To: design team
Subject: kick-off, garden dump cart

Our dealers want a four-wheeled garden dump cart: pulled by hand, with a tub that tips to empty. The buyers are home gardeners who move soil, stone, firewood and leaves alone, and who find a wheelbarrow hard to balance. We plan 40,000 a year at a factory cost of no more than 50 euros each.

What it must do:
- Hold at least 55 litres of soil, level with the brim.
- Carry 250 kg of stone spread in the tub.
- Pass a 600 mm garden gate and turn round in a yard 3 m wide.
- Be loaded with a shovel, so the brim stands no higher than 600 mm.
- Weigh no more than 20 kg, so that one person can lift it into a car.
- Let one person tip 80 kg of soil, lifting with no more than 350 N. The tub floor should reach 75 degrees from level, because damp soil sticks.
- Stay shut on rough ground, release with no more than 40 N, and lock again by itself when the tub comes down.

Use: lawn, gravel and roots. People will run it fully loaded against a 50 mm kerb. Allow a pull of 400 N along the handle, and 150 N sideways at its end when someone tugs a loaded cart round.

It will live outdoors all year, from -15 °C in frost to 60 °C in the sun, and will be knocked about in both.

It must take the pneumatic 3.00-4 tyre and tube that dealers already stock: 255 mm across, about 80 mm wide, 100 mm bead seat, car-type valve. The owner must be able to change a tyre at home.

Materials, processes and suppliers are open. Tell me early if a target can't be met together with the others.

# The design

**Where the load sits**

I size everything for 300 kg, to keep something in hand over the 250 asked. The tyre fixes the first height: nothing above the wheels can be lower than 255 mm. I put the deck, the top of the cross members, at 286 mm. The tub may then be about 200 mm deep and still keep its brim well under 600.

A stepped tub 510 mm wide holds, tier by tier inside, 5.6 + 11.7 + 22.3 + 23.0 = 62.6 litres. Its load centre lies about 283 mm behind the front axle. With a wheelbase of 530 mm the front wheels carry 247/530, or 47%: 1.37 kN of the 300 kg, against 1.57 kN at the rear.

The kerb is the hard case. To climb 50 mm, a wheel of 127.5 mm radius needs a horizontal force of 101/77.5 = 1.31 times its load. With the cart's own weight that is about 1.91 kN on the front pair.

**Tipping over wheels that are in the way**

The obvious layout keeps all four wheels on the chassis and hinges the tub above them. It fails here. With the hinge 135 mm ahead of the rear axle, the tub meets the rear tyres at about 20 degrees from level. Moving the hinge behind the wheels would put the load far in front of it and make the lift heavy.

So the rear axle belongs to the tub. The chassis carries only the front wheels and ends at the hinge, 395 mm back and 303 mm high. When the nose is lifted, the rear wheels roll forward under the load. The load centre is 112 mm ahead of the hinge, so a loaded tub presses itself down on the chassis. The hand lifts 663 mm ahead of the rear axle: 80 kg takes 785 x 247/663 = 292 N at the start, where it is heaviest, and about 310 N with the empty tub.

The price is the angle, and it sets both tail and wheelbase. With a rim reaching 34 mm further back, the tail would touch the ground when the floor stands at 71 degrees. With hinge and rear axle 10 mm further forward, the tyres would meet just short of 75. So the two upper tiers end early at the tail, and the wheelbase is 530 mm rather than 520. The tail now lands at 75.7 degrees. By then the wheelbase has shrunk to about 263 mm, with 8 mm between the tyres. This costs half a litre and puts a little more of the load in front: lifting takes 11 N more, and the kerb pushes about 3% harder.

**Tub and frame**

The tub has roughly 0.9 m² of wall. In 1 mm steel that is 7 kg; in 3 mm polypropylene it is 2.4 kg. The steel tub would take the cart past 20 kg. At 40,000 a year an injection mould pays, and it gives steps, ribs and rolled lip in one shot. It asks for an even wall, draft on every tier and a lip that opens downward. The resin is an impact copolymer, because plain PP cracks when knocked in frost.

Plastic shouldn't carry the wheels, so a 2.5 mm steel rear frame lies under the floor and joins the hinge ears, the rear arch and two braces. Shoulder screws pass through the tub and seat on steel, so their clamping force doesn't squeeze the plastic.

The chassis is two 25 x 25 x 3 mm angle rails on two cross members. The tub's sump hangs between the rails, which keeps it 25 mm lower than if it lay on them. Rails, members, strips and frame are all stamped from S355 sheet, some with a last fold on a brake, and powder coated. Both arches are bent from the same 25 x 12 x 2 mm flat tube with the same bolt spacing.

The front arch can't take the kerb alone. 1.91 kN acting 156 mm below its top gives 298 Nm, and its two M8 bolts have only 12.5 mm of tube to lever on: 24 kN between them, where each is tightened to about 6. A 25 x 4 mm stay therefore runs from the axle bar up to a sloping apron on the middle cross member.

**Steering without a turntable**

A turntable axle at 35 degrees swings each wheel centre 115 mm fore or aft and narrows the track from 400 to 328 mm. Separate stub axles, on kingpins 112 mm from the middle, move the wheel centres only 50 mm and keep 368 mm. I choose those. A yoke turns on a pin below the arch's top and a bolt under the axle bar, and its tail moves a tie bar and two 80 mm arms. Tabs on the bar stop it at 35 degrees. Both wheels turn by the same angle, so the tyres scrub a little at full lock.

The stubs are 16 mm bar. At the kerb each front wheel pushes with about 1.20 kN, and 1,200 N x 88 mm over 402 mm³ is 263 MPa.

The handle is 19 x 2 mm tube, 765 mm from pivot to grip. Sideways, 150 N gives 115 Nm at the pivot. The cross hole sits exactly where the tube is stressed most and leaves under 100 mm³, which would mean over 1,000 MPa. A 24 mm doubler tube welded over the eye brings that to about 350 mm³, or at most 330 MPa. The plain tube ahead of it sees 150 x 744/412 = 271 MPa, below the 355 of the steel, but that is at the doubler's weld, where repeated tugs can crack it sooner.

**A latch between plastic and steel**

A rod loop under the nose is both the release and the lifting handle. Its two legs run through a bracket on the tub into slots in the front cross member, 6.5 mm deep at their upper side. The tub grows and shrinks against the steel: 423 mm at about 0.14 mm per metre and degree, over 40 degrees, is 2.4 mm. Weld distortion adds to it, so a tab on each rail stands in a notch of the front member and sets the distance from hinge to catch. The stroke is 12 mm. Two springs give 11 N at rest and 24 N at the end. Ramps on the leg tips ride over the member as the tub comes down.

**Wheels at this price**

The 50 euros decide the journals. Instead of ground axles with precision bearings, I use bright bar as drawn, 16 h9, in sealed, unground flanged bearings with a 16.15 mm bore. The play is 0.15 to 0.19 mm, which a cart at walking pace can bear. The rims are glass-filled PP, moulded with the bearing seats and with a well that lets the owner lever the tyre on. Tyres, tubes, bearings, lock nuts, washers, pins and standard bolts are bought.

**Putting it together**

The chassis, front arch, stubs, yoke, rear arch with its axle and braces, and handle are welded and coated first. Stubs, yoke, stay and tie bar go on the front arch, and that unit is bolted under the chassis. Rear frame, rear axle unit and latch are bolted to the tub. Two hinge bolts join the halves. Then come the wheels, and last the handle, whose bolt draws the fork shut on a sleeve that the handle turns on.

**Check against the memo**

- Volume: met, 63 litres.
- 250 kg: to be tested. At 300 kg I estimate the ends of the rear frame's flanges close to yield, so the reserve is thin.
- Gate: met, 510 mm over the tub and about 548 at full lock.
- Turning: to be tested. The tub sweeps a circle of 2.2 to 2.6 m, depending on which front tyre scrubs, but a level handle reaches out to about 3 m. It must be held up, and the user needs room too. If that doesn't fit, the handle must be shorter or the lock wider.
- Brim: met, 515 mm at the crown of the front rim.
- Mass: met, 18.0 kg summed over the parts; weld and paint add a few hundred grams.
- Tipping force: met, about 310 N.
- Tipping angle: not yet shown. The drawing gives 75.7 degrees against 75, on level ground and with the tyres pumped up, but 5 mm of tyre sag or moulding error uses up the 0.7, so the tail must end a little earlier. The front wheels must be straight, or the tyres touch before the end. The tail walls of the two upper tiers then lie within about 5 degrees of level, so the last sticky soil must be raked off them, or they must lean out more: I still need your answer on that.
- Release: to be tested. The springs take 24 N, which leaves 16 N for friction.
- Staying shut: to be tested on rough ground.
- Locking by itself: missed in hard frost, when the ramps can land on top of the member and the user must hold the loop pulled while lowering. Otherwise to be tested: I expect it with greased legs; dry ones will need a push. Before release the ramps, the member's edge and the springs must be changed until the latch locks by itself with dry legs and at -15 °C; softer springs would hold the loop less firmly on rough ground. The model doesn't have these changes yet: it still has the ramps, member edge and springs described here.
- Kerb: to be tested. At 300 kg I estimate the axle bar and the apron's welded ends at the edge of yield or some 3% past it; 250 kg lowers the force by about 15%. That is a slow climb; a run-up adds a blow. Before release both need thicker steel, and they and the stubs a sum that includes the blow.
- Handle: to be tested. Under the sideways pull I get 271 MPa in the tube and at most 330 at the eye, which is close to yield, and the sleeve may bed into its hole. The weld's fatigue life must be worked out, and the tube thickened if it is too short. The 400 N pull must be tried through the whole steering.
- Frost and sun: the latch's travel covers the range on paper (4.1 mm still caught at 60 °C, 8.6 of the 12 mm needed to release at -15 °C); knocks in frost and heat are to be tested, as are rust, sunlight on the plastic, and creep of the loaded tub and rims at 60 °C.
- Tyre: the rim is made to the stock size; changing one at home is to be tested.
- Cost: not costed. Quotes must be summed against the 50 euros before moulds are ordered.

design.py (build123d, millimetres) builds the pieces and their assembly, and ends with product, the parts list, where each made piece names the folder of its shop programs. Its other words: bodies: what moves as one, the first standing still; joins: how the copies of a body hold; joints: a tree, each at 0 in the pose drawn; after: joints that move first; holds_by: the pair that keeps a setting, or hand, or load; flexible: thin and springy; stops: copies that meet at the end of a range; loops: pins that close a linkage; rolls: how it runs on the floor; springs: their two ends; order: each copy with the way it comes from, and how far; show: about six seconds of the product at work; along: threaded on before the wire is fixed; carries: the load of its use; yearly: how many are made in a year; spec: the ratings, loads, sizes and flows of such a product. Part 1 of 2:

FILE: design.py
"""Tipping garden cart: holds 63 L struck (75 L heaped), carries 300 kg and tips 80 kg.
The kingpins stand at x = 0, the handle points to -x, and the left side is -y."""

from math import asin, atan2, copysign, cos, degrees, hypot, radians, sin, tan

from build123d import *


SIDES = (-1, 1)
UP = (Align.CENTER, Align.CENTER, Align.MIN)
DOWN = (Align.CENTER, Align.CENTER, Align.MAX)

# Stock and holes
LATCH_T, FRAME_T, RAIL_T, STRIP_T, STAY_T, UPPER_T, YOKE_T, BAR_T = 2, 2.5, 3, 3, 4, 4, 5, 6
BEND_R = {YOKE_T: 7.5, BAR_T: 10}  # inside radii; thinner sheet is bent to one thickness
BOLT_D, BOLT_HOLE = 8, 9
PIVOT_D, PIVOT_HOLE = 10, 10.5
STOUT_D, STOUT_HOLE = 12, 12.5  # shoulders that are drawn tight on the rim of a bolt hole
PIVOT_FLANGE, PIVOT_FLATS, PIVOT_HEAD_H = 2, 13, 6
FLOAT = 1  # end play of what turns, with room for the powder coat
LONG_SHOULDER, SHORT_SHOULDER, HINGE_SHOULDER = YOKE_T + FLOAT, YOKE_T + STRIP_T + FLOAT, 12
PIPE_D, PIPE_WALL = 21.3, 2.3
WASHER, ARM_WASHER, AXLE_WASHER, COLLAR = (8.4, 16, 1.6), (10.5, 20, 2), (13, 24, 2.5), (16.1, 28, 3)  # bore, outside, thickness

# Layout
WHEEL_R, WHEELBASE, WHEEL_Y = 127.5, 530, 200
HINGE_X, HINGE_Z = 395, 303
RAKE = 2  # the latched tub stands nose up
STEER = 4.2
LOCK, TIP = 35, 76.75  # steering each way; tipping, until the rear tyres meet the front ones (on level ground the tub's tail lands first, with the floor at 75.7)
TUB_AT = Pos(HINGE_X, 0, HINGE_Z) * Rot(0, RAKE, 0)  # the tub and its rear axle are drawn about the hinge
LEVEL = TUB_AT.inverse()  # the chassis as seen from the tub
AXLE_X, _, AXLE_Z = (LEVEL * Pos(WHEELBASE, 0, WHEEL_R)).position

# Tub. An outline is: height, front, half width, corner radius, back, depth of the back's arc.
WALL, FLOOR, LEDGE, BRIM = 3, -14, 13, 183
SUMP_X = -66  # the sump's front wall is plumb on the cart, which gives it its draft
SUMP_FRONT = [(SUMP_X - HINGE_X - z * sin(radians(RAKE))) / cos(radians(RAKE)) for z in (FLOOR, LEDGE)]
TIERS = [
    ((FLOOR, SUMP_FRONT[0], 171.5, 8, 244, 96), (LEDGE, SUMP_FRONT[1], 172, 8, 266, 98)),
    ((LEDGE, -469, 198, 30, 276, 198), (54, -481, 207, 33, 302, 207)),
    ((54, -490, 216, 36, 311, 216), (121, -508, 226, 39, 322, 226)),
    ((121, -518, 233, 42, 329, 233), (160, -525, 239, 44, 341, 239)),  # the tail ends early, so that the floor can stand at 75 degrees
]
STEP_R = 4
LIP_R, LIP_SKIRT, CROWN = 8.5, 3, 10  # the front rim arches up by CROWN
FIN_X, FIN_L, FIN_T, FIN_DROP = -115, 170, 2.4, 9  # a fin hangs from the top step on each side
KEELS = [(90, -60, 180, 38), (147, -34, 180, 32)]  # y, from, to, width: floor ribs that lie on the chassis
RIDGES = [(0, -410, -80), (0, -20, 200), (-92, -170, 170), (92, -170, 170)]  # y, from, to
RIDGE_W, RIDGE_H = 26, 9
GATE_X, DIMPLE_D, DIMPLE_H = -50, 10, 3  # the sprue is drilled off in a dimple under the floor

# M8 shoulder bolts: the shoulder's diameter and length, the thread's length, the flange's diameter
SHOULDER_BOLTS = {
    "Long pivot": (STOUT_D, LONG_SHOULDER, 23, 20),
    "Hinge pivot": (PIVOT_D, HINGE_SHOULDER, 13, 16),
    "Short pivot": (PIVOT_D, SHORT_SHOULDER, 13, 16),
    # These pass through the tub's wall and seat on the steel behind it, so the plastic takes none of the nut's pull
    "Long screw": (STOUT_D, WALL, 28, 24),
    "Brace screw": (STOUT_D, WALL, 18, 24),
    "Screw": (STOUT_D, WALL, 14, 20),
}

# Chassis
DECK = 286  # top of the cross members
RAIL_Y, RAIL_H, RAIL_W, RAIL_FRONT, EYE_R = 176.5, 25, 25, -64, 11
RAIL_TAPER, RAIL_FLANGE_END, RAIL_CORNER, EYE_DROP = 200, HINGE_X - 15, 8, 14
FRONT_MEMBER, FRONT_HALF, FRONT_DROP, FRONT_BEVEL = (-28, 22), 181, 26, (40, 16)
FRONT_LIP = 15  # its back edge turns down too
TAB_X, TAB_L, TAB_R, TAB_PLAY = -13, 10, 1, 0.3  # a tab on each rail stands in a notch of the front member, and sets the latch's catch from the hinge for welding
MIDDLE_MEMBER, MIDDLE_RISE = (121, 173), 14
MIDDLE_APRON, APRON_HALF, MIDDLE_BEVEL = 48, RAIL_Y + RAIL_T, (155, 36)  # an apron slopes down in line with the stay; its ends are welded under the rails
MIDDLE_HALF = RAIL_Y + RAIL_T + 2 * FRAME_T
UNDER_DECK = DECK - FRAME_T

# Rear frame, braces and axle
FRAME_X, FRAME_HALF, FLANGE_HALF, FRAME_DROP, FRAME_BEVEL = (-80, AXLE_X + 20), 168, 170, 22, (72, 13)  # the rear flange's ends stand out a little under the tub
WINDOW_X, WINDOW_HALF, WINDOW_CORNER = (-32, AXLE_X - 18), 150, 20
EAR_Y, EAR_W, EAR_CORNER, EAR_END = 173, 32, 10, -4  # the sides rise from EAR_END to the hinge
BRACE_Y, BRACE_W, BRACE_BOLT, BRACE_FOOT, FOOT_CORNER = 144.5, 25, (-52, 127), 34, 10
UNDER_FRAME = FLOOR - FRAME_T
ROD_D, ROD_HOLE = 16, 16.25  # bright drawn bar, 16 h9, on which the bearings slide; holes that are welded to it
AXLE_THREAD, AXLE_CHAMFER = 12, 1.2  # M12

# Steering
KINGPIN_Y, STUB_R, KINGPIN_TOP = 112, 20, 204
BAR_Z, BAR_W, BAR_HALF, KINGPIN_HOLE = 144, 45, 140, 18
BAR_TOP = BAR_Z + BAR_T
SLEEVE_Z, SLEEVE_L, SLEEVE_HOLE = BAR_Z + 2, 47, PIPE_D + 0.2  # the greased sleeves stand in holes of the bar
KING_CROSS_PIN = (4, 24, SLEEVE_Z + SLEEVE_L + 3.5)  # diameter, length, height
ARM_L, ARM_W, ARM_SHIFT, TIE_W = 80, 30, 1, 25
ARM_Z = BAR_Z - STRIP_T
SPACER_L = 7.5
STAY_W, STAY_KNEE, STAY_ANGLE, STAY_BOLTS, FOOT_HOLE = 25, 19, 55, (16, 36), 8.5  # the bolts are measured down the apron
YOKE_W, YOKE_PIN, YOKE_PIN_TIP, YOKE_PIN_HOLE, YOKE_EYE = 32, (14, 8), 14, 14.25, 8.5
CROSS_PIN = (3, 16)  # diameter, length: holds the yoke on its pin and the springs on the latch
FORK_X, FORK_H, FORK_CORNER = -230, 40, 15
HANDLE_X, HANDLE_Z = -272, 204
UPPER_LINE = [(FORK_X + 0.2, 221), (-70, 233), (22, 233)]  # the sloping ends butt on the fork
LOWER_LINE = [(FORK_X + 0.95, 187), (-118, BAR_Z - YOKE_T / 2), (ARM_L + YOKE_W / 2, BAR_Z - YOKE_T / 2)]
STAY_AT = Pos(STAY_KNEE, 0, BAR_TOP + STAY_T / 2) * Rot(0, -STAY_ANGLE, 0)  # x runs up the stay from its knee
STAY_L = (DECK - FRAME_T / 2 - STAY_AT.position.Z - (STAY_T + FRAME_T) / 2 * cos(radians(STAY_ANGLE))) / sin(radians(STAY_ANGLE))  # to the apron's fold
STOP_X, STOP_W, STOP_DROP = BAR_W / 2 + 1 + BEND_R[BAR_T] + BAR_T, 15, 28  # tabs that end the steering
STOP_Y = (STOP_X - 0.7) * tan(radians(LOCK)) + YOKE_W / 2 / cos(radians(LOCK))  # the lower strip meets them in their bend

# Arches: flat tube with splayed legs. The front ones turn plumb and lie along the kingpin sleeves
ARCH_W, ARCH_D, ARCH_WALL, ARCH_CORNER, ARCH_R, ARCH_BOLT_Y = 25, 12, 2, 3, 30, 50
SPLAY, REAR_SPLAY = 7, 3
ARCH_KNEE = (KINGPIN_Y + PIPE_D / 2 + ARCH_D / 2, KINGPIN_TOP + 2 - UNDER_DECK)
ARCH_Y = ARCH_KNEE[0] + (ARCH_KNEE[1] + ARCH_D / 2) * tan(radians(SPLAY))
REAR_ARCH_H = UNDER_FRAME - AXLE_Z + 15
FRONT_LEG = [ARCH_KNEE, (ARCH_KNEE[0], BAR_TOP - UNDER_DECK)]
REAR_LEG = [(ARCH_Y + (REAR_ARCH_H - ARCH_D / 2) * tan(radians(REAR_SPLAY)), -REAR_ARCH_H)]

# Handle
TUBE_D, TUBE_WALL, TUBE_TAIL, FORK_HOLE = 19, 2, 19, 8.5
HANDLE_SLEEVE, HANDLE_HOLE = (9, 12, 42), 12.3  # bore, outside, length: the bolt clamps it in the fork, and the handle turns on it
FORK_PLAY = 0.7  # 0.5 is left after coating, for the sleeve to slide in; the bolt draws the ears shut
FORK_W = HANDLE_SLEEVE[2] + FORK_PLAY + 2 * YOKE_T
DOUBLER_D, DOUBLER_WALL, DOUBLER_L = 24, 2.3, 40  # a tube over the handle's eye carries the steering moment past the hole
REACH, LOOP_HALF, LOOP_R, LOOP_ANGLE, LOOP_GAP = 765, 114, 36, 45, 28
GRIP_D, GRIP_BORE, GRIP_L = 27, 17.8, 2 * (LOOP_HALF - LOOP_R)
APEX = GRIP_L / 2 + LOOP_R / tan(radians(LOOP_ANGLE / 2))
HANDLE_LINE = [(TUBE_TAIL, 0), (APEX / tan(radians(LOOP_ANGLE)) - REACH, 0), (-REACH, -APEX), (-REACH, APEX), ((APEX - LOOP_GAP) / tan(radians(LOOP_ANGLE)) - REACH, LOOP_GAP)]
DROOP = degrees(asin((HANDLE_Z - GRIP_D / 2) / REACH))
HANDLE_SWING = 124
CHEEK_D, CHEEK_T, COUPLING_W, SOCKET_D, SOCKET_L, BOSS_D = 60, 4, HANDLE_SLEEVE[2] - FLOAT, DOUBLER_D + 2 * WALL, 38, 18

# Latch
LATCH_HALF, LATCH_X, LATCH_DROP, LATCH_Z, LATCH_CORNER = 104, (-97, -39), 25, 270.5, 4
LATCH_BACK_HALF, LATCH_EAR_X, FLOOR_BOLT_X = 73, -32, -45
ANGLE_H, ANGLE_FOOT, WALL_BOLT_Y, WALL_BOLT_Z = 41, 20, 55, 319.4
LATCH_ROD, LEG_Y, LATCH_R, PULL_X, LEG_TIP = 10, 62, 15, -133, -21.5
RAMP = 30  # from plumb, on the legs' tips
STROKE, LEG_HOLE, CATCH_SLOT = 12, 11, (17, 13, 6)  # the legs slide in the channel and catch in slots of the front member
LATCH_PIN_X = LATCH_X[1] - LATCH_T - CROSS_PIN[0] / 2
GUIDE_X, GUIDE_D, GUIDE_BORE, GUIDE_FLANGE, GUIDE_DRAFT = LATCH_PIN_X - CROSS_PIN[0] / 2, 13, 10.3, (20, 2), 0.4
SPRING_X = LATCH_X[0] + LATCH_T
SPRING_D, SPRING_WIRE, SPRING_COILS, SPRING_FREE, SPRING_L = 17, 1.4, 16, 59, GUIDE_X - GUIDE_FLANGE[1] - SPRING_X

# Wheel 3.00-4, about its axle z, outboard up. The rim has the tyre's seat: 100 across, 54 between flanges.
BEAD, FLANGE, RIM_WALL = (50, 27), (62, 29.5), 4
WELL = [(BEAD[0], 17), (38, 12)]  # as deep as the flange is high: a bead drops in while its far side is levered over
HUB_Z, HUB_R, RIBS, RIB_T = (-43.5, 10.5), 21, 5, 3
BEARING_D, BEARING_BORE, BEARING_W, BEARING_FLANGE = 35, 16.15, 11, (38, 1.5)  # flanged wheel bearing 16 x 35 x 11, sold with a sliding bore
INNER_RING, BALL_RING, BALL_D = 22, 25.5, 6
SEAL_D, SEAL_SUNK, SEAL_T = 30, 0.5, 0.8  # a seal on each side keeps the grease in, and water and soil out
SEAT_D, SEAT_L, GATE_D, GATE_T = 34.8, 8, 25, 2.5  # the bearings' press fit; a disc gate in the hub is drilled out
BEAD_GRIP = 0.5  # the beads are stretched on the seat
VALVE_R, VALVE_Z, VALVE_D, VALVE_HOLE = 27.5, 7, 8, 9
SIDEWALL, SHOULDER, TREAD_H, CARCASS = (84, 39), (107, 31), 3.5, 5
SIDE_RIBS, SIDE_RIB_D = [(70, 34.7), (101, 34.7)], 2.4  # rings round the sidewalls
BLOCKS, BLOCK_ROWS, ROW_ANGLE, BLOCK = 40, 3, 12.5, (17, 14.5)
JOURNAL = (WHEEL_Y + HUB_Z[0] - BEARING_FLANGE[1], WHEEL_Y + HUB_Z[1] + BEARING_FLANGE[1] + FLOAT)
AXLE_END = JOURNAL[1] + 19


def rounded(corners):
    """A face from corners (x, y) or (x, y, radius)."""
    with BuildSketch() as face:
        Polygon(*[c[:2] for c in corners], align=None)
        for x, y, r in (c for c in corners if len(c) == 3):
            fillet(face.vertices().sort_by_distance((x, y, 0))[0], r)
    return face.face()


def mirrored(half):
    """The corners of an outline that is symmetric about the x axis, from those of its half."""
    return half + [(x, -y, *r) for x, y, *r in reversed(half)]


def strip(start, end, width):
    """The corners of a strip along x with round ends."""
    return mirrored([(end, width / 2, width / 2 - 0.5), (start, width / 2, width / 2 - 0.5)])


def folded(line, t):
    """The section of sheet that is bent along a centre line."""
    with BuildSketch() as section:
        with BuildLine():
            FilletPolyline(*line, radius=BEND_R.get(t, t) + t / 2)
        trace(line_width=t)
    return section.sketch


def flange_line(start, edge, top, drop):
    """The centre line of frame sheet that runs along x from start and turns down at edge."""
    x = edge - copysign(FRAME_T / 2, edge - start)
    return [(start, top - FRAME_T / 2), (x, top - FRAME_T / 2), (x, top - drop)]


def flange(line, half, bevel):
    """A turned-down edge with bevelled ends."""
    (x0, z0), (x, z) = line[-2:]
    with BuildPart() as edge:
        with BuildSketch(Plane.XZ):
            add(folded(line, FRAME_T))
        extrude(amount=half, both=True)
        with BuildSketch(Plane((x, 0, z), x_dir=(0, 1, 0), z_dir=(z0 - z, 0, x - x0))):
            Polygon((half - bevel[0], 0), (half, 0), (half, bevel[1]), align=None)
            mirror(about=Plane.YZ)
        extrude(amount=FRAME_T, both=True, mode=Mode.SUBTRACT)
    return edge.part


# ---------------------------------------------------------------- tub


def tub_outline(z, front, half, corner, back, bow, crown=0):
    nose, flat = Vector(front, half - corner, z), Vector(front + corner, half, z)
    other = lambda p: Vector(p.X, -p.Y, p.Z)
    with BuildLine() as outline:
        Spline(nose, (front - crown / 6, 0, z + crown), other(nose), tangents=[(0, -1, 0)] * 2) if crown else Line(nose, other(nose))
        TangentArc(other(nose), other(flat), tangent=(0, -1, 0))
        Line(other(flat), (back - bow, -half, z))
        ThreePointArc((back - bow, -half, z), (back, 0, z), (back - bow, half, z))
        Line((back - bow, half, z), flat)
        TangentArc(flat, nose, tangent=(-1, 0, 0))
    return outline.wire()


def tier_row(tier, z, inset=0):
    """The outline of a tier at any height, moved in square to its walls."""
    low, high = tier
    slopes = [(b - a) / (high[0] - low[0]) for a, b in zip(low, high)][1:]
    return z, *(a + s * (z - low[0]) + way * inset * hypot(1, s * square) for a, s, way, square in zip(low[1:], slopes, (1, -1, -1, -1, -1), (1, 1, 0, 1, 0)))


def lip_outline(out, up):
    """An outline round the lip, by its place from the centre of the lip's roll."""
    z, *sizes = tier_row(TIERS[-1], BRIM - LIP_R)
    grow = LIP_R - WALL + out
    return tub_outline(z + up, *(size + way * grow for size, way in zip(sizes, (-1, 1, 1, 1, 1))), CROWN)


def tub_lip():
    top = TIERS[-1][1][0]
    outside, inside = (tub_outline(*tier_row(TIERS[-1], top, inset)) for inset in (0, WALL))
    under, over = ([lip_outline(r * cos(radians(a)), r * sin(radians(a))) for a in range(170, 0, -40)] for r in (LIP_R - WALL, LIP_R))
    toe_in, toe_out = lip_outline(LIP_R - WALL + 0.1, -LIP_SKIRT), lip_outline(LIP_R + 0.1, -LIP_SKIRT)
    bands = [[outside, under[0]], under, [under[-1], toe_in], [toe_in, toe_out], [toe_out, over[-1]], over, [over[0], inside]]
    return Solid(Shell([Face(outside, [inside]), *(f for band in bands for f in Shell.make_loft(band, len(band) == 2).faces())])).fix()


def tub_body(inset):
    """The tub's outside, or with inset = WALL the room in it."""
    with BuildPart() as body:
        for tier in TIERS:
            with BuildPart() as step:
                loft([Face(tub_outline(*tier_row(tier, row[0] + inset, inset))) for row in tier], ruled=True)
                fillet(step.edges().group_by(Axis.Z)[0], STEP_R - inset)
        split(bisect_by=Plane.XY.offset(TIERS[-1][1][0]), keep=Keep.BOTTOM)
        with BuildSketch(Plane(LEVEL * Pos(0, 0, DECK + inset))):
            for y, start, end, width in KEELS:
                with Locations(*[((start + end) / 2, s * y) for s in SIDES]):
                    RectangleRounded(end - start - 2 * inset, width - 2 * inset, 8 - inset)
        extrude(amount=24, taper=-5)
        with BuildSketch(Plane.XY.offset(FLOOR + RIDGE_H + inset)):
            for y, start, end in RIDGES:
                with Locations(((start + end) / 2, y)):
                    SlotOverall(end - start + 2 * inset, RIDGE_W - 2 * WALL + 2 * inset)
        extrude(amount=-RIDGE_H - 1, taper=-10, mode=Mode.SUBTRACT)
        with Locations((GATE_X, 0, FLOOR + inset)):
            Cone(DIMPLE_D / 2 + inset, inset, DIMPLE_H, align=UP, mode=Mode.SUBTRACT)
    return body.part


# Bolt seats inside the tub, z out of the wall
ARCH_SEATS = [Pos(AXLE_X, s * ARCH_BOLT_Y, FLOOR + WALL) for s in SIDES]
BRACE_SEATS = [Pos(BRACE_BOLT[0], s * BRACE_BOLT[1], FLOOR + WALL) for s in SIDES]
KEEL_SEATS = [LEVEL * Pos(FLOOR_BOLT_X, s * KEELS[0][0], DECK + WALL) for s in SIDES]
WALL_SEATS = [LEVEL * Pos(SUMP_X + WALL, s * WALL_BOLT_Y, WALL_BOLT_Z) * Rot(0, 90, 0) for s in SIDES]
HINGE_SEATS = [Pos(0, s * (RAIL_Y + RAIL_T + FLOAT - HINGE_SHOULDER), 0) * Rot(s * 90, 0, 0) for s in SIDES]


def make_tub(holes=True):
    with BuildPart() as tub:
        add(tub_body(0))
        add(tub_body(WALL), mode=Mode.SUBTRACT)
        add(tub_lip())
        step_z, _, half, *_ = TIERS[-1][0]
        with BuildSketch(Plane.XY.offset(step_z + STEP_R / 2)):
            with Locations(*[(FIN_X, s * (half - FIN_T)) for s in SIDES]):
                Rectangle(FIN_L, FIN_T)
        extrude(amount=-FIN_DROP - STEP_R / 2, taper=1)
        if holes:
            with Locations(*ARCH_SEATS, *BRACE_SEATS, *KEEL_SEATS, *WALL_SEATS):
                Cylinder(STOUT_HOLE / 2, 3 * WALL, mode=Mode.SUBTRACT)
            with Locations(*HINGE_SEATS):
                Cylinder(PIVOT_HOLE / 2, 3 * WALL, mode=Mode.SUBTRACT)
    return tub.part


# ---------------------------------------------------------------- chassis

RAIL_BEND = DECK + RAIL_H - 2 * RAIL_T - 1  # a relief between flange and eye reaches down to here
RAIL_TAB = [(TAB_X - TAB_L / 2, DECK), *[(TAB_X + s * TAB_L / 2, UNDER_DECK, TAB_R) for s in SIDES], (TAB_X + TAB_L / 2, DECK)]
RAIL_WEB = [(RAIL_FRONT, RAIL_BEND), (RAIL_FRONT, DECK, 3), *RAIL_TAB, (RAIL_TAPER, DECK), (HINGE_X + EYE_R, HINGE_Z - EYE_DROP, EYE_R - 0.5), (HINGE_X + EYE_R, HINGE_Z + EYE_R, EYE_R - 0.5), (HINGE_X - EYE_R, HINGE_Z + EYE_R, 2), (HINGE_X - EYE_R, RAIL_BEND, 2), (RAIL_FLANGE_END, RAIL_BEND)]
RAIL_LINE = [(RAIL_Y + RAIL_T / 2, RAIL_BEND), (RAIL_Y + RAIL_T / 2, DECK + RAIL_H - RAIL_T / 2), (RAIL_Y + RAIL_W, DECK + RAIL_H - RAIL_T / 2)]


def make_right_rail():
    with BuildPart() as rail:
        with BuildSketch(Plane.XZ.offset(-RAIL_Y)):
            add(rounded(RAIL_WEB))
            with Locations((HINGE_X, HINGE_Z)):
                Circle(PIVOT_HOLE / 2, mode=Mode.SUBTRACT)
        extrude(amount=RAIL_T, dir=(0, 1, 0))
        with BuildSketch(Plane.YZ.offset(RAIL_FRONT)):
            add(folded(RAIL_LINE, RAIL_T))
        extrude(amount=RAIL_FLANGE_END - RAIL_FRONT, dir=(1, 0, 0))
        fillet(rail.edges().filter_by(Axis.Z).group_by(Axis.Y)[-1], RAIL_CORNER)
    return rail.part


def make_left_rail():
    return mirror(make_right_rail(), Plane.XZ)


FRONT_LINE = flange_line(0, FRONT_MEMBER[1], DECK, FRONT_LIP)[:0:-1] + flange_line(0, FRONT_MEMBER[0], DECK, FRONT_DROP)[1:]
NOTCH_L, NOTCH_DEPTH = TAB_L + TAB_PLAY, FRONT_HALF - RAIL_Y + TAB_R

def make_front_member():
    with BuildPart() as member:
        add(flange(FRONT_LINE, FRONT_HALF, FRONT_BEVEL))  # the bevels leave room for the tyres
        with BuildSketch(Plane.YZ):
            with Locations(*[(s * LEG_Y, LATCH_Z) for s in SIDES]):
                RectangleRounded(*CATCH_SLOT)
        extrude(amount=-FRONT_MEMBER[0], dir=(-1, 0, 0), mode=Mode.SUBTRACT)
        with BuildSketch(Plane.XY.offset(UNDER_DECK)):
            with Locations(*[(TAB_X, s * FRONT_HALF) for s in SIDES]):
                RectangleRounded(NOTCH_L, 2 * NOTCH_DEPTH, TAB_R)
        extrude(amount=FRAME_T, mode=Mode.SUBTRACT)
        with Locations(*[(0, s * ARCH_BOLT_Y, DECK) for s in SIDES]):
            Hole(BOLT_HOLE / 2)
    return member.part


def up_stay(run, off=0):
    """A point in side view, by its run from the stay's knee and its place off the stay's middle."""
    at = (STAY_AT * Pos(run, 0, off)).position
    return at.X, at.Z

STAY_SEATS = [STAY_AT * Pos(STAY_L - run, 0, STAY_T / 2 + FRAME_T) for run in STAY_BOLTS]
MIDDLE_LINE = [(s * (MIDDLE_HALF - FRAME_T / 2), z) for s, z in ((-1, DECK + MIDDLE_RISE), (-1, DECK - FRAME_T / 2), (1, DECK - FRAME_T / 2), (1, DECK + MIDDLE_RISE))]
MIDDLE_FLANGE = [(MIDDLE_MEMBER[0], DECK - FRAME_T / 2), *[up_stay(STAY_L - run, (STAY_T + FRAME_T) / 2) for run in (0, MIDDLE_APRON)]]


def make_middle_member():
    with BuildPart() as member:
        with BuildSketch(Plane.YZ.offset(MIDDLE_MEMBER[0])):  # its ends turn up round the rails
            add(folded(MIDDLE_LINE, FRAME_T))
        extrude(amount=MIDDLE_MEMBER[1] - MIDDLE_MEMBER[0], dir=(1, 0, 0))
        add(flange(MIDDLE_FLANGE, APRON_HALF, MIDDLE_BEVEL))
        with Locations(*STAY_SEATS):
            Hole(BOLT_HOLE / 2)
    return member.part


def arch_line(leg):
    half = [(ARCH_Y, -ARCH_D / 2), *leg]
    return [(-y, z) for y, z in reversed(half)] + half


def arch(leg):
    with BuildPart() as tube:
        with BuildLine(Plane.YZ) as path:
            FilletPolyline(*arch_line(leg), radius=ARCH_R)
        with BuildSketch(Plane(path.line @ 0, x_dir=(1, 0, 0), z_dir=path.line % 0)):
            RectangleRounded(ARCH_W, ARCH_D, ARCH_CORNER)
            offset(amount=-ARCH_WALL, mode=Mode.SUBTRACT)
        sweep(path=path.line)
        with Locations(*[(0, s * ARCH_BOLT_Y) for s in SIDES]):
            Hole(BOLT_HOLE / 2)
    return tube.part


def make_front_arch():
    with BuildPart() as front:
        add(arch(FRONT_LEG))
        Hole(YOKE_PIN_HOLE / 2)
    return front.part


def make_rear_arch():
    with BuildPart() as rear:
        add(arch(REAR_LEG))
        with Locations(Plane.XZ * Pos(0, AXLE_Z - UNDER_FRAME)):
            Hole(ROD_HOLE / 2)
    return rear.part


# ---------------------------------------------------------------- rear axle

FRAME_BENDS = (FRAME_X[0] + 2 * FRAME_T + 1, FRAME_X[1] - 2 * FRAME_T - 1)
FRAME_FLANGES = [flange_line(start, edge, FLOOR, FRAME_DROP) for start, edge in zip(FRAME_BENDS, FRAME_X)]
FRAME_WINDOW = mirrored([(x, WINDOW_HALF, WINDOW_CORNER) for x in reversed(WINDOW_X)])
EAR_LINE = [(FRAME_HALF, FLOOR - FRAME_T / 2), (EAR_Y + FRAME_T / 2, FLOOR - FRAME_T / 2), (EAR_Y + FRAME_T / 2, EYE_R)]
EAR_TOP = [(FRAME_BENDS[1], EAR_END), (EAR_W / 2, EYE_R, EAR_CORNER), (-EAR_W / 2, EYE_R, EAR_CORNER), (FRAME_BENDS[0], EAR_END)]


def make_rear_frame():  # a cradle that carries the tub's floor and walls on the rear arch
    front, back = FRAME_BENDS
    with BuildPart() as frame:
        with BuildSketch(Plane.YZ.offset(front)):
            add(folded(EAR_LINE, FRAME_T))
        extrude(amount=back - front, dir=(1, 0, 0))
        with BuildSketch(Plane.XZ):
            add(rounded([*EAR_TOP, (front, UNDER_FRAME), (back, UNDER_FRAME)]))
            Circle(PIVOT_HOLE / 2, mode=Mode.SUBTRACT)
        extrude(amount=RAIL_Y, dir=(0, 1, 0), mode=Mode.INTERSECT)
        mirror(about=Plane.XZ)
        with BuildSketch(Plane.XY.offset(UNDER_FRAME)):
            Polygon(*mirrored([(back, FRAME_HALF), (front, FRAME_HALF)]), align=None)
            add(rounded(FRAME_WINDOW), mode=Mode.SUBTRACT)
        extrude(amount=FRAME_T, dir=(0, 0, 1))
        for line in FRAME_FLANGES:
            add(flange(line, FLANGE_HALF, FRAME_BEVEL))
        with Locations(*ARCH_SEATS, *BRACE_SEATS):
            Hole(BOLT_HOLE / 2)
    return frame.part


BRACE_KNEE = UNDER_FRAME - 2 * STRIP_T - 1
BRACE_ANGLE = atan2(BRACE_KNEE - AXLE_Z, AXLE_X - BRACE_BOLT[0])
BRACE_HALF = BRACE_W / 2 / sin(BRACE_ANGLE)
BRACE_WEB = [(BRACE_BOLT[0] - BRACE_HALF, BRACE_KNEE), *[(AXLE_X + BRACE_W / 2 * (cos(BRACE_ANGLE) + s * sin(BRACE_ANGLE)), AXLE_Z + BRACE_W / 2 * (s * cos(BRACE_ANGLE) - sin(BRACE_ANGLE)), BRACE_W / 2 - 0.5) for s in SIDES], (BRACE_BOLT[0] + BRACE_HALF, BRACE_KNEE)]
BRACE_LINE = [(BRACE_Y + STRIP_T / 2, BRACE_KNEE), (BRACE_Y + STRIP_T / 2, UNDER_FRAME - STRIP_T / 2), (BRACE_Y + STRIP_T - BRACE_FOOT, UNDER_FRAME - STRIP_T / 2)]


def make_right_brace():
    with BuildPart() as brace:
        with BuildSketch(Plane.YZ.offset(BRACE_BOLT[0])):
            add(folded(BRACE_LINE, STRIP_T))
        extrude(amount=BRACE_HALF, both=True)
        fillet(brace.edges().filter_by(Axis.Z).group_by(Axis.Y)[0], FOOT_CORNER)
        with Locations(BRACE_SEATS[1]):
            Hole(BOLT_HOLE / 2)
        with BuildSketch(Plane.XZ.offset(-BRACE_Y)):
            add(rounded(BRACE_WEB))
            with Locations((AXLE_X, AXLE_Z)):
                Circle(ROD_HOLE / 2, mode=Mode.SUBTRACT)
        extrude(amount=STRIP_T, dir=(0, 1, 0))
    return brace.part


def make_left_brace():
    return mirror(make_right_brace(), Plane.XZ)


def spindle(start, centre):
    """An axle's end along y from start, with its M12 thread. centre: the cart's middle."""
    shoulder, end = centre + JOURNAL[1], centre + AXLE_END
    with BuildPart() as rod:
        with BuildSketch():
            Polygon((0, start), (ROD_D / 2, start), (ROD_D / 2, shoulder), (AXLE_THREAD / 2, shoulder), (AXLE_THREAD / 2, end - AXLE_CHAMFER), (AXLE_THREAD / 2 - AXLE_CHAMFER, end), (0, end), align=None)
        revolve(axis=Axis.Y)
    return rod.part


def make_rear_axle():
    with BuildPart() as axle:
        add(spindle(0, 0))
        mirror(about=Plane.XZ)
    return axle.part


# ---------------------------------------------------------------- steering


def make_stub_axle():
    with BuildPart() as stub:
        with BuildLine(Plane.YZ) as path:
            FilletPolyline((0, KINGPIN_TOP - WHEEL_R), (0, 0), (STUB_R + 5, 0), radius=STUB_R)
        with BuildSketch(Plane.XY.offset(KINGPIN_TOP - WHEEL_R)):
            Circle(ROD_D / 2)
        sweep(path=path.line)
        chamfer(stub.edges().sort_by(Axis.Z)[-1], AXLE_CHAMFER)
        add(spindle(STUB_R + 5, -KINGPIN_Y))
        with Locations(Plane.YZ * Pos(0, KING_CROSS_PIN[2] - WHEEL_R)):
            Hole(KING_CROSS_PIN[0] / 2)
    return stub.part


def ring(bore, outside, length):
    with BuildPart() as part:
        Cylinder(outside / 2, length, align=UP)
        Hole(bore / 2)
    return part.part


def make_sleeve():
    return ring(PIPE_D - 2 * PIPE_WALL, PIPE_D, SLEEVE_L)


def make_spacer():
    return ring(PIPE_D - 2 * PIPE_WALL, PIPE_D, SPACER_L)


def link(corners, holes, t):
    with BuildPart() as part:
        with BuildSketch():
            add(rounded(corners))
            for x, y, d in holes:
                with Locations((x, y)):
                    Circle(d / 2, mode=Mode.SUBTRACT)
        extrude(amount=t, dir=(0, 0, 1))
    return part.part


ARM = strip(-ARM_W / 2, ARM_L + ARM_W / 2, ARM_W), [(0, ARM_SHIFT, KINGPIN_HOLE), (ARM_L, 0, PIVOT_HOLE)]  # its eye sits on the start of the stub's bend
TIE = strip(-KINGPIN_Y - TIE_W / 2, KINGPIN_Y + TIE_W / 2, TIE_W), [(x, 0, PIVOT_HOLE) for x in (-KINGPIN_Y, 0, KINGPIN_Y)]
BAR = mirrored([(BAR_W / 2, BAR_HALF, 3), (-BAR_W / 2, BAR_HALF, 3)]), [(0, 0, FOOT_HOLE), *[(0, s * KINGPIN_Y, SLEEVE_HOLE) for s in SIDES]]
STOP_LINE = [(BAR_W / 2, BAR_T / 2), (STOP_X - BAR_T / 2, BAR_T / 2), (STOP_X - BAR_T / 2, BAR_T - STOP_DROP)]


def make_steering_arm():
    return link(*ARM, STRIP_T)


def make_tie_bar():
    return link(*TIE, STRIP_T)


def make_axle_bar():
    with BuildPart() as bar:
        with BuildSketch(Plane.XZ.offset(STOP_Y)):
            add(folded(STOP_LINE, BAR_T))
        extrude(amount=STOP_W, dir=(0, -1, 0))
        mirror(about=Plane.XZ)
        add(link(*BAR, BAR_T))
    return bar.part


def bent_strip(line, width, t, holes):
    """A strip bent along a line in side view, with a round far end and upright holes (x, diameter)."""
    with BuildPart() as part:
        with BuildSketch(Plane.XZ):
            add(folded(line, t))
        extrude(amount=width / 2, both=True)
        with BuildSketch():
            add(rounded(strip(line[0][0] - width, line[-1][0], width)))
            for x, d in holes:
                with Locations((x, 0)):
                    Circle(d / 2, mode=Mode.SUBTRACT)
        extrude(amount=HINGE_Z, dir=(0, 0, 1), mode=Mode.INTERSECT)
    return part.part


STAY_LINE = [(-STAY_W / 2, STAY_AT.position.Z), up_stay(0), up_stay(STAY_L - STAY_BOLTS[0] + STAY_W / 2)]
UPPER_HOLES = [(0, YOKE_EYE)]
LOWER_HOLES = [(0, STOUT_HOLE), (ARM_L, PIVOT_HOLE)]


def make_stay():  # its foot is clamped on the axle bar, its straight head under the apron
    with BuildPart() as stay:
        with BuildSketch(Plane.XZ):
            add(folded(STAY_LINE, STAY_T))
        extrude(amount=STAY_W / 2, both=True)
        fillet(stay.edges().filter_by(lambda edge: abs(edge.length - STAY_T) < 0.001), STAY_W / 2 - 0.5)
        with Locations((0, 0, BAR_TOP)):
            Hole(FOOT_HOLE / 2)
        with Locations(*STAY_SEATS):
            Hole(BOLT_HOLE / 2, 2 * STAY_T)
    return stay.part


def make_upper_strip():
    return bent_strip(UPPER_LINE, YOKE_W, UPPER_T, UPPER_HOLES)


def make_lower_strip():
    return bent_strip(LOWER_LINE, YOKE_W, YOKE_T, LOWER_HOLES)


FORK_LINE = mirrored([(HANDLE_X - FORK_H / 2, (FORK_W - YOKE_T) / 2), (FORK_X - YOKE_T / 2, (FORK_W - YOKE_T) / 2)])


def make_fork():
    with BuildPart() as fork:
        with BuildSketch():
            add(folded(FORK_LINE, YOKE_T))
        extrude(amount=FORK_H / 2, both=True)
        fillet(fork.edges().filter_by(Axis.Y).group_by(Axis.X)[0], FORK_CORNER)
        with Locations(Plane.XZ * Pos(HANDLE_X, 0)):
            Hole(FORK_HOLE / 2)
    return fork.part


YOKE_PIN_Z, UNDER_EYE = UNDER_DECK - 1, UPPER_LINE[-1][1] - UPPER_T / 2  # the pin ends 1 down in the arch, for a plug weld
YOKE_PIN_L = YOKE_PIN_Z - UNDER_EYE - UPPER_T - FLOAT
YOKE_CROSS_Z = UNDER_EYE - WASHER[2] - CROSS_PIN[0] / 2


def make_yoke_pin():
    with BuildPart() as pin:
        Cylinder(YOKE_PIN[0] / 2, YOKE_PIN_L, align=DOWN)
        Cylinder(YOKE_PIN[1] / 2, YOKE_PIN_L + YOKE_PIN_TIP, align=DOWN)
        chamfer(pin.edges().sort_by(Axis.Z)[0], 1)
        with Locations(Plane.YZ * Pos(0, YOKE_CROSS_Z - YOKE_PIN_Z)):
            Hole(CROSS_PIN[0] / 2)
    return pin.part


def shoulder_bolt(name):
    diameter, shoulder, thread, head = SHOULDER_BOLTS[name]
    with BuildPart() as bolt:
        with BuildSketch():
            RegularPolygon(PIVOT_FLATS / 2, 6, major_radius=False)
        extrude(amount=PIVOT_HEAD_H)
        Cylinder(head / 2, PIVOT_FLANGE, align=UP)
        Cylinder(diameter / 2, shoulder, align=DOWN)
        Cylinder(BOLT_D / 2, shoulder + thread, align=DOWN)
        chamfer(bolt.edges().sort_by(Axis.Z)[0], 0.8)
    return bolt.part


def make_long_pivot():
    return shoulder_bolt("Long pivot")


def make_hinge_pivot():
    return shoulder_bolt("Hinge pivot")


def make_short_pivot():
    return shoulder_bolt("Short pivot")


def make_long_screw():
    return shoulder_bolt("Long screw")


def make_brace_screw():
    return shoulder_bolt("Brace screw")


def make_screw():
    return shoulder_bolt("Screw")


# ---------------------------------------------------------------- handle


def make_handle():
    with BuildPart() as handle:
        with BuildLine() as path:
            FilletPolyline(*HANDLE_LINE, radius=LOOP_R)
        with BuildSketch(Plane.YZ.offset(TUBE_TAIL)):
            Circle(TUBE_D / 2)
            Circle(TUBE_D / 2 - TUBE_WALL, mode=Mode.SUBTRACT)
        sweep(path=path.line)
        with Locations(Plane.XZ):
            Hole(HANDLE_HOLE / 2)
    return handle.part


def make_handle_doubler():  # flush with the handle's tail, welded all round its front end, then drilled with the handle
    with BuildPart() as doubler:
        add(ring(DOUBLER_D - 2 * DOUBLER_WALL, DOUBLER_D, DOUBLER_L))
        with Locations(Plane.XZ * Pos(0, TUBE_TAIL)):
            Hole(HANDLE_HOLE / 2)
    return doubler.part


def make_handle_sleeve():
    return ring(*HANDLE_SLEEVE)


def make_grip():
    return ring(GRIP_BORE, GRIP_D, GRIP_L)


def coupling_socket():
    """The room for the handle tube and its doubler, with its draft."""
    with BuildPart() as room:
        with BuildSketch(Plane.YZ.offset(TUBE_TAIL)):
            Circle(DOUBLER_D / 2 + 0.2)
        extrude(amount=-SOCKET_L - TUBE_TAIL, taper=-0.5)
    return room.part


def make_coupling():  # slides on the doubler; the handle sleeve runs through it and the handle's eye
    with BuildPart() as coupling:
        with BuildSketch(Plane.XY):
            with Locations(*[(0, s * (COUPLING_W - CHEEK_T) / 2) for s in SIDES]):
                Rectangle(CHEEK_D + 4, CHEEK_T)
        extrude(amount=CHEEK_D / 2 + 1, both=True, taper=0.6)
        Cylinder(CHEEK_D / 2, COUPLING_W + 2, rotation=(90, 0, 0), mode=Mode.INTERSECT)
        Cylinder(BOSS_D / 2, COUPLING_W - CHEEK_T, rotation=(90, 0, 0))
        with BuildSketch():  # web from the socket to the cheeks
            Polygon(*mirrored([(TUBE_TAIL, (COUPLING_W - CHEEK_T) / 2), (2 - CHEEK_D / 2, (COUPLING_W - CHEEK_T) / 2), (1 - SOCKET_L, SOCKET_D / 2 - 1)]), align=None)
        extrude(amount=WALL / 2, both=True)
        with BuildSketch(Plane.XY):
            Polygon((-SOCKET_L, 0), (TUBE_TAIL + WALL, 0), (TUBE_TAIL + WALL - 0.3, SOCKET_D / 2), (0.3 - SOCKET_L, SOCKET_D / 2), align=None)
        revolve(axis=Axis.X)
        add(coupling_socket(), mode=Mode.SUBTRACT)
        with Locations(Plane.XZ):
            Hole(HANDLE_HOLE / 2)
    return coupling.part


# ---------------------------------------------------------------- latch

CHANNEL_BEND = LATCH_X[1] - 2 * LATCH_T - 1
CHANNEL_FRONT = [(LATCH_X[0] + LATCH_T / 2, DECK - LATCH_DROP), (LATCH_X[0] + LATCH_T / 2, DECK - LATCH_T / 2), (CHANNEL_BEND, DECK - LATCH_T / 2)]
CHANNEL_BACK = [CHANNEL_FRONT[-1], (LATCH_X[1] - LATCH_T / 2, DECK - LATCH_T / 2), (LATCH_X[1] - LATCH_T / 2, DECK - LATCH_DROP)]
CHANNEL_EAR = [(CHANNEL_BEND, LATCH_HALF), (LATCH_EAR_X, LATCH_HALF, 5), (LATCH_EAR_X, LATCH_BACK_HALF + 4, 5), (CHANNEL_BEND, LATCH_BACK_HALF + 4)]
ANGLE_LINE = [(SUMP_X - ANGLE_FOOT, DECK + LATCH_T / 2), (SUMP_X - LATCH_T / 2, DECK + LATCH_T / 2), (SUMP_X - LATCH_T / 2, DECK + ANGLE_H)]


def make_latch_channel():
    with BuildPart() as channel:
        with BuildSketch(Plane.XY.offset(DECK)):
            add(rounded(CHANNEL_EAR))
            mirror(about=Plane.XZ)
        extrude(amount=LATCH_T, dir=(0, 0, -1))
        for line, half in ((CHANNEL_FRONT, LATCH_HALF), (CHANNEL_BACK, LATCH_BACK_HALF)):
            with BuildSketch(Plane.XZ):
                add(folded(line, LATCH_T))
            extrude(amount=half, both=True)
        fillet(channel.edges().filter_by(Axis.X).group_by(Axis.Z)[0], LATCH_CORNER)
        with Locations(*[(FLOOR_BOLT_X, s * KEELS[0][0], DECK) for s in SIDES]):
            Hole(BOLT_HOLE / 2)
        with Locations(*[Plane.YZ * Pos(s * LEG_Y, LATCH_Z) for s in SIDES]):
            Hole(LEG_HOLE / 2)
    return channel.part


def make_latch_angle():
    with BuildPart() as angle:
        with BuildSketch(Plane.XZ):
            add(folded(ANGLE_LINE, LATCH_T))
        extrude(amount=LATCH_HALF, both=True)
        fillet(angle.edges().filter_by(Axis.X).group_by(Axis.Z)[-1], LATCH_CORNER)
        with Locations(*[Plane.YZ * Pos(s * WALL_BOLT_Y, WALL_BOLT_Z) for s in SIDES]):
            Hole(BOLT_HOLE / 2)
    return angle.part


LOOP_LINE = mirrored([(LEG_TIP, LEG_Y), (PULL_X, LEG_Y)])

def make_latch_loop():
    with BuildPart() as loop:
        with BuildLine() as path:
            FilletPolyline(*LOOP_LINE, radius=LATCH_R)
        with BuildSketch(Plane(path.line @ 0, z_dir=(1, 0, 0))):
            Circle(LATCH_ROD / 2)
        sweep(path=path.line)
        with BuildSketch(Plane.XZ):  # ramps ride over the front member as the tub comes down
            Polygon(*[(LEG_TIP + (z - LATCH_ROD / 2) * tan(radians(RAMP)), z) for z in (LATCH_ROD, -LATCH_ROD)], (LEG_TIP + LATCH_ROD, -LATCH_ROD), align=None)
        extrude(amount=LATCH_HALF, both=True, mode=Mode.SUBTRACT)
        with Locations(Plane.XZ * Pos(LATCH_PIN_X, 0)):  # the pins are driven in and out through the channel's open ends
            Hole(CROSS_PIN[0] / 2)
    return loop.part


GUIDE_L = GUIDE_X - SPRING_X - STROKE
GUIDE = [(GUIDE_BORE / 2 + GUIDE_DRAFT, 0), (GUIDE_FLANGE[0] / 2, 0), (GUIDE_FLANGE[0] / 2, GUIDE_FLANGE[1]), (GUIDE_D / 2 + GUIDE_DRAFT, GUIDE_FLANGE[1]), (GUIDE_D / 2, GUIDE_L), (GUIDE_BORE / 2, GUIDE_L)]


def make_spring_guide():  # seats the spring; its end stops the pull
    with BuildPart() as guide:
        with BuildSketch(Plane.XZ):
            Polygon(*GUIDE, align=None)
        revolve()
    return guide.part


def make_latch_spring():
    return ring(SPRING_D - 2 * SPRING_WIRE, SPRING_D, SPRING_L)

# ---------------------------------------------------------------- wheel

RIM_FACE = FLANGE[1] + 3


def make_rim():
    dish, floor, draft = BEAD[0] - RIM_WALL, WELL[1][0] - RIM_WALL, tan(radians(0.6))
    step = [z + 0.7 * RIM_WALL for _, z in WELL]
    with BuildPart() as rim:
        with BuildSketch():
            with PolarLocations((HUB_R + dish) / 2, RIBS, start_angle=180 / RIBS):
                Rectangle(dish - HUB_R + 4, RIB_T)
        extrude(amount=-HUB_Z[0], both=True, taper=0.5)
        with BuildSketch(Plane.XZ):  # the ribs slope from the hub's ends to the barrel
            Polygon((0, HUB_Z[0] + 2), (HUB_R, HUB_Z[0] + 2), (BEAD[0], 5 - BEAD[1]), (BEAD[0], BEAD[1] - 2), (HUB_R, HUB_Z[1] - 1), (0, HUB_Z[1] - 1), align=None)
        revolve(mode=Mode.INTERSECT)
        with BuildSketch(Plane.XZ):
            add(rounded(mirrored([BEAD, FLANGE, (FLANGE[0], RIM_FACE, 1.5), (dish + 0.3, RIM_FACE - 2, 3.5), (dish, step[0], 1.5), (floor + 0.2, step[1], 4), (floor, WALL / 2, 1), (HUB_R - 1, WALL / 2)])))
            Polygon((0, HUB_Z[0]), (HUB_R, HUB_Z[0]), (HUB_R - HUB_Z[0] * draft, 0), (HUB_R + 0.2, HUB_Z[1]), (0, HUB_Z[1]), align=None)
        revolve()
        with BuildSketch(Plane.XZ):  # the well, and the bore with its two straight bearing seats
            add(rounded(mirrored(WELL)))
            seat, depth = SEAT_D / 2, BEARING_W - BEARING_FLANGE[1]
            inboard, outboard = ([(0, end), (seat + 0.4, end), (seat, end + way * (depth - SEAT_L)), (seat, end + way * depth)] for end, way in zip(HUB_Z, (1, -1)))
            Polygon(*inboard, (seat - 0.5, -GATE_T), (GATE_D / 2, -GATE_T), (GATE_D / 2, 0), (seat - 0.5, 0), *outboard[::-1], align=None)
        revolve(mode=Mode.SUBTRACT)
        with Locations(Plane.YZ * Pos(0, VALVE_Z, WELL[1][0])):
            Hole(VALVE_HOLE / 2, 2 * RIM_WALL)
    return rim.part


def tyre_section(inset, bore=BEAD[0] - BEAD_GRIP):
    """The carcass's outside, or the room in it."""
    points = [(bore, BEAD[1] - 1.8 * inset), (FLANGE[0], FLANGE[1] - 1.2 * inset), (SIDEWALL[0], SIDEWALL[1] - inset), (SHOULDER[0] - 0.7 * inset, SHOULDER[1] - 0.7 * inset)]
    with BuildSketch() as section:
        with BuildLine():
            Polyline((bore, 0), *points[:2])
            ThreePointArc(*points[1:])
            mirror(about=Plane.XZ)
            ThreePointArc(points[3], (WHEEL_R - TREAD_H - inset, 0), (points[3][0], -points[3][1]))
        make_face()
    return section.sketch


def make_tyre():
    rise, pitch = WHEEL_R - TREAD_H - SHOULDER[0], 360 / BLOCKS
    crown = (rise**2 + SHOULDER[1] ** 2) / (2 * rise)
    with BuildPart() as sector:
        for row in range(-BLOCK_ROWS - 1, BLOCK_ROWS + 2):  # staggered diamonds, and a row of lugs on each shoulder
            seat = Pos(WHEEL_R - TREAD_H - crown, 0, 0) * Rot(0, 90 - row * ROW_ANGLE, 0) * Pos(0, 0, crown + TREAD_H - 0.3)
            long, wide = BLOCK[0] / 2 * seat.position.X / WHEEL_R, BLOCK[1] / 2 * (-1 if row > 0 else 1)
            corners = [(wide, 0), (0, long), (-wide, 0), (0, -long)] if abs(row) <= BLOCK_ROWS else mirrored([(0.4 * wide, 0.7 * long), (-0.2 * wide, 0.7 * long), (-wide, 0.5)])
            for turn in (0, 1):
                face = Plane(Rot(0, 0, (turn - 0.25 + row % 2 / 2) * pitch) * seat)
                with BuildSketch(face):
                    Polygon(*corners, align=None)
                extrude(amount=TREAD_H + 2, dir=-face.z_dir)
        Cylinder(2 * WHEEL_R, WHEEL_R, pitch, align=(Align.MIN, Align.MIN, Align.CENTER), mode=Mode.INTERSECT)
        with BuildSketch(Plane.XZ):
            add(tyre_section(0))
            with Locations(*mirrored(SIDE_RIBS)):
                Circle(SIDE_RIB_D / 2)
            add(tyre_section(CARCASS), mode=Mode.SUBTRACT)
        revolve(revolution_arc=pitch)
    skin = [f for f in sector.faces() if 0.001 < degrees(atan2(f.center().Y, f.center().X)) < pitch - 0.001]
    return Solid(Shell([Rot(0, 0, k * pitch) * f for k in range(BLOCKS) for f in skin])).fix()


def make_inner_tube():
    with BuildPart() as tube:
        with BuildSketch(Plane.XZ):
            add(tyre_section(CARCASS, BEAD[0]))
            add(rounded(mirrored(WELL)))
            offset(amount=-1.2, mode=Mode.SUBTRACT)
        revolve()
        with BuildLine(Plane.XZ) as stem:  # bent car valve with its cap
            FilletPolyline((WELL[1][0] + 0.6, VALVE_Z), (VALVE_R, VALVE_Z), (VALVE_R, BEAD[1]), radius=6)
        with BuildSketch(Plane(stem.line @ 0, z_dir=(1, 0, 0))):
            Circle(VALVE_D / 2)
        sweep(path=stem.line)
    return tube.part


# ---------------------------------------------------------------- standard parts


def make_outer_ring():  # with its two steel-faced NBR seals as one piece
    with BuildPart() as outer:
        Cylinder(BEARING_D / 2, BEARING_W, align=UP)
        Cylinder(BEARING_FLANGE[0] / 2, BEARING_FLANGE[1], align=UP)
        Hole(INNER_RING / 2 + 0.1)
        with Locations((0, 0, 0), (0, 0, BEARING_W)):  # the seals lie below the faces
            Cylinder(SEAL_D / 2, 2 * SEAL_SUNK, mode=Mode.SUBTRACT)
        with Locations((0, 0, SEAL_SUNK), (0, 0, BEARING_W - SEAL_SUNK - SEAL_T)):  # their lips ride on the inner ring
            add(ring(INNER_RING, SEAL_D, SEAL_T))
        with Locations((0, 0, BEARING_W / 2)):
            Torus(BALL_RING / 2, BALL_D / 2 + 0.05, mode=Mode.SUBTRACT)
    return outer.part


def make_inner_ring():  # with the balls as one ring
    with BuildPart() as inner:
        add(ring(BEARING_BORE, INNER_RING, BEARING_W))
        with Locations((0, 0, BEARING_W / 2)):
            Torus(BALL_RING / 2, BALL_D / 2)
    return inner.part


def hexagon(flats, height):
    with BuildPart() as part:
        Cylinder(flats / 2 / cos(radians(30)) + 0.05, height, align=UP)
        chamfer(part.edges().filter_by(GeomType.CIRCLE), 0.06 * flats)
        with BuildSketch():
            RegularPolygon(flats / 2, 6, major_radius=False)
        extrude(amount=height, mode=Mode.INTERSECT)
    return part.part


def hex_bolt(length):  # ISO 4017 M8
    with BuildPart() as bolt:
        add(hexagon(13, 5.3))
        Cylinder(BOLT_D / 2, length, align=DOWN)
        chamfer(bolt.edges().sort_by(Axis.Z)[0], 0.6)
    return bolt.part


def lock_nut(d, flats, body, height):  # ISO 7040
    with BuildPart() as nut:
        add(hexagon(flats, body))
        with Locations((0, 0, body)):
            Cone(0.47 * flats, 0.4 * flats, height - body, align=UP)
        Hole(d / 2)
    return nut.part


def spring_pin(d, length):  # ISO 8752, as squeezed in its hole
    with BuildPart() as pin:
        Cylinder(d / 2, length)
        chamfer(pin.edges().filter_by(GeomType.CIRCLE), 0.1 * d)
        Hole(0.3 * d)
        with Locations((0, -d / 2)):
            Box(0.12 * d, d, length, mode=Mode.SUBTRACT)
    return pin.part


def make_plug():
    with BuildPart() as plug:
        Cylinder(TUBE_D / 2, 2.5, align=UP)
        fillet(plug.edges().sort_by(Axis.Z)[-1], 1.5)
        Cylinder(TUBE_D / 2 - TUBE_WALL + 0.02, 11, align=DOWN)
        Cylinder(TUBE_D / 2 - TUBE_WALL - 1.2, 11, align=DOWN, mode=Mode.SUBTRACT)
    return plug.part


# ---------------------------------------------------------------- places

TURN = Rot(0, 0, -STEER)
FLIP = Rot(180, 0, 0)
HANDLE_AT = TURN * Pos(HANDLE_X, 0, HANDLE_Z) * Rot(0, -DROOP, 0)
HANDLE_BOLT_AT = TURN * Pos(HANDLE_X, -FORK_W / 2, HANDLE_Z) * Rot(90, 0, 0)
PLUG_AT = HANDLE_AT * Pos(*HANDLE_LINE[-1]) * Rot(0, 0, -LOOP_ANGLE) * Rot(0, 90, 0)
KNUCKLES = [Pos(0, s * KINGPIN_Y, 0) * TURN for s in SIDES]
TIE_AT = Pos((TURN * Pos(ARM_L, 0, BAR_Z - YOKE_T - STRIP_T)).position)
# On each axle, z runs outward and is zero at the cart's middle
AXLES = [k * Pos(0, -s * KINGPIN_Y, WHEEL_R) * Rot(-s * 90, 0, 0) for k, s in zip(KNUCKLES, SIDES)] + [Pos(WHEELBASE, 0, WHEEL_R) * Rot(-s * 90, 0, 0) for s in SIDES]
WHEELS = [a * Pos(0, 0, WHEEL_Y) for a in AXLES]
BEARINGS = [w * Pos(0, 0, end) * turn * Pos(0, 0, -BEARING_FLANGE[1]) for w in WHEELS for end, turn in zip(HUB_Z, (Location(), FLIP))]
LEGS = [Pos(0, s * LEG_Y, LATCH_Z) for s in SIDES]
# Bolts: where the head bears, and the grip under it. All lock nuts are tightened to 10 N m, which the arches' tube bears.
ARCH_BOLTS = [(Pos(0, s * ARCH_BOLT_Y, DECK), FRAME_T + ARCH_D) for s in SIDES]
APRON_BOLTS = [(seat * Rot(0, 0, 90), FRAME_T + STAY_T) for seat in STAY_SEATS]
LONG_PIVOT = (Pos(0, 0, BAR_Z - LONG_SHOULDER) * FLIP, LONG_SHOULDER + BAR_T + STAY_T)  # the yoke turns on its shoulder; its nut clamps stay and bar
HINGE_PIVOTS = [(TUB_AT * seat, HINGE_SHOULDER) for seat in HINGE_SEATS]
SHORT_PIVOTS = [(TIE_AT * Pos(0, y, STRIP_T + YOKE_T), SHORT_SHOULDER) for y in (-KINGPIN_Y, 0, KINGPIN_Y)]
ARCH_SCREWS = [(TUB_AT * seat, WALL + FRAME_T + ARCH_D) for seat in ARCH_SEATS]
BRACE_SCREWS = [(TUB_AT * seat, WALL + FRAME_T + STRIP_T) for seat in BRACE_SEATS]
LATCH_SCREWS = [(TUB_AT * seat, WALL + LATCH_T) for seat in KEEL_SEATS + WALL_SEATS]
WASHERS = [at * Pos(0, 0, -grip) * FLIP for at, grip in (*ARCH_BOLTS, *APRON_BOLTS, LONG_PIVOT, *HINGE_PIVOTS, *SHORT_PIVOTS, (HANDLE_BOLT_AT, FORK_W), *ARCH_SCREWS)]
NUTS = [at * Pos(0, 0, WASHER[2]) for at in WASHERS] + [at * Pos(0, 0, -grip) * FLIP for at, grip in BRACE_SCREWS + LATCH_SCREWS]


def placed(piece, places):
    return [place * piece for place in places]


if __name__ == "__main__":
    assembly = Compound(children=[
        Location() * make_front_member(),  # Front member-1
        Location() * make_middle_member(),  # Middle member-1
        Location() * make_left_rail(),  # Left rail-1
        Location() * make_right_rail(),  # Right rail-1
        Pos(0, 0, UNDER_DECK) * make_front_arch(),  # Front arch-1
        Pos(0, 0, YOKE_PIN_Z) * make_yoke_pin(),  # Yoke pin-1
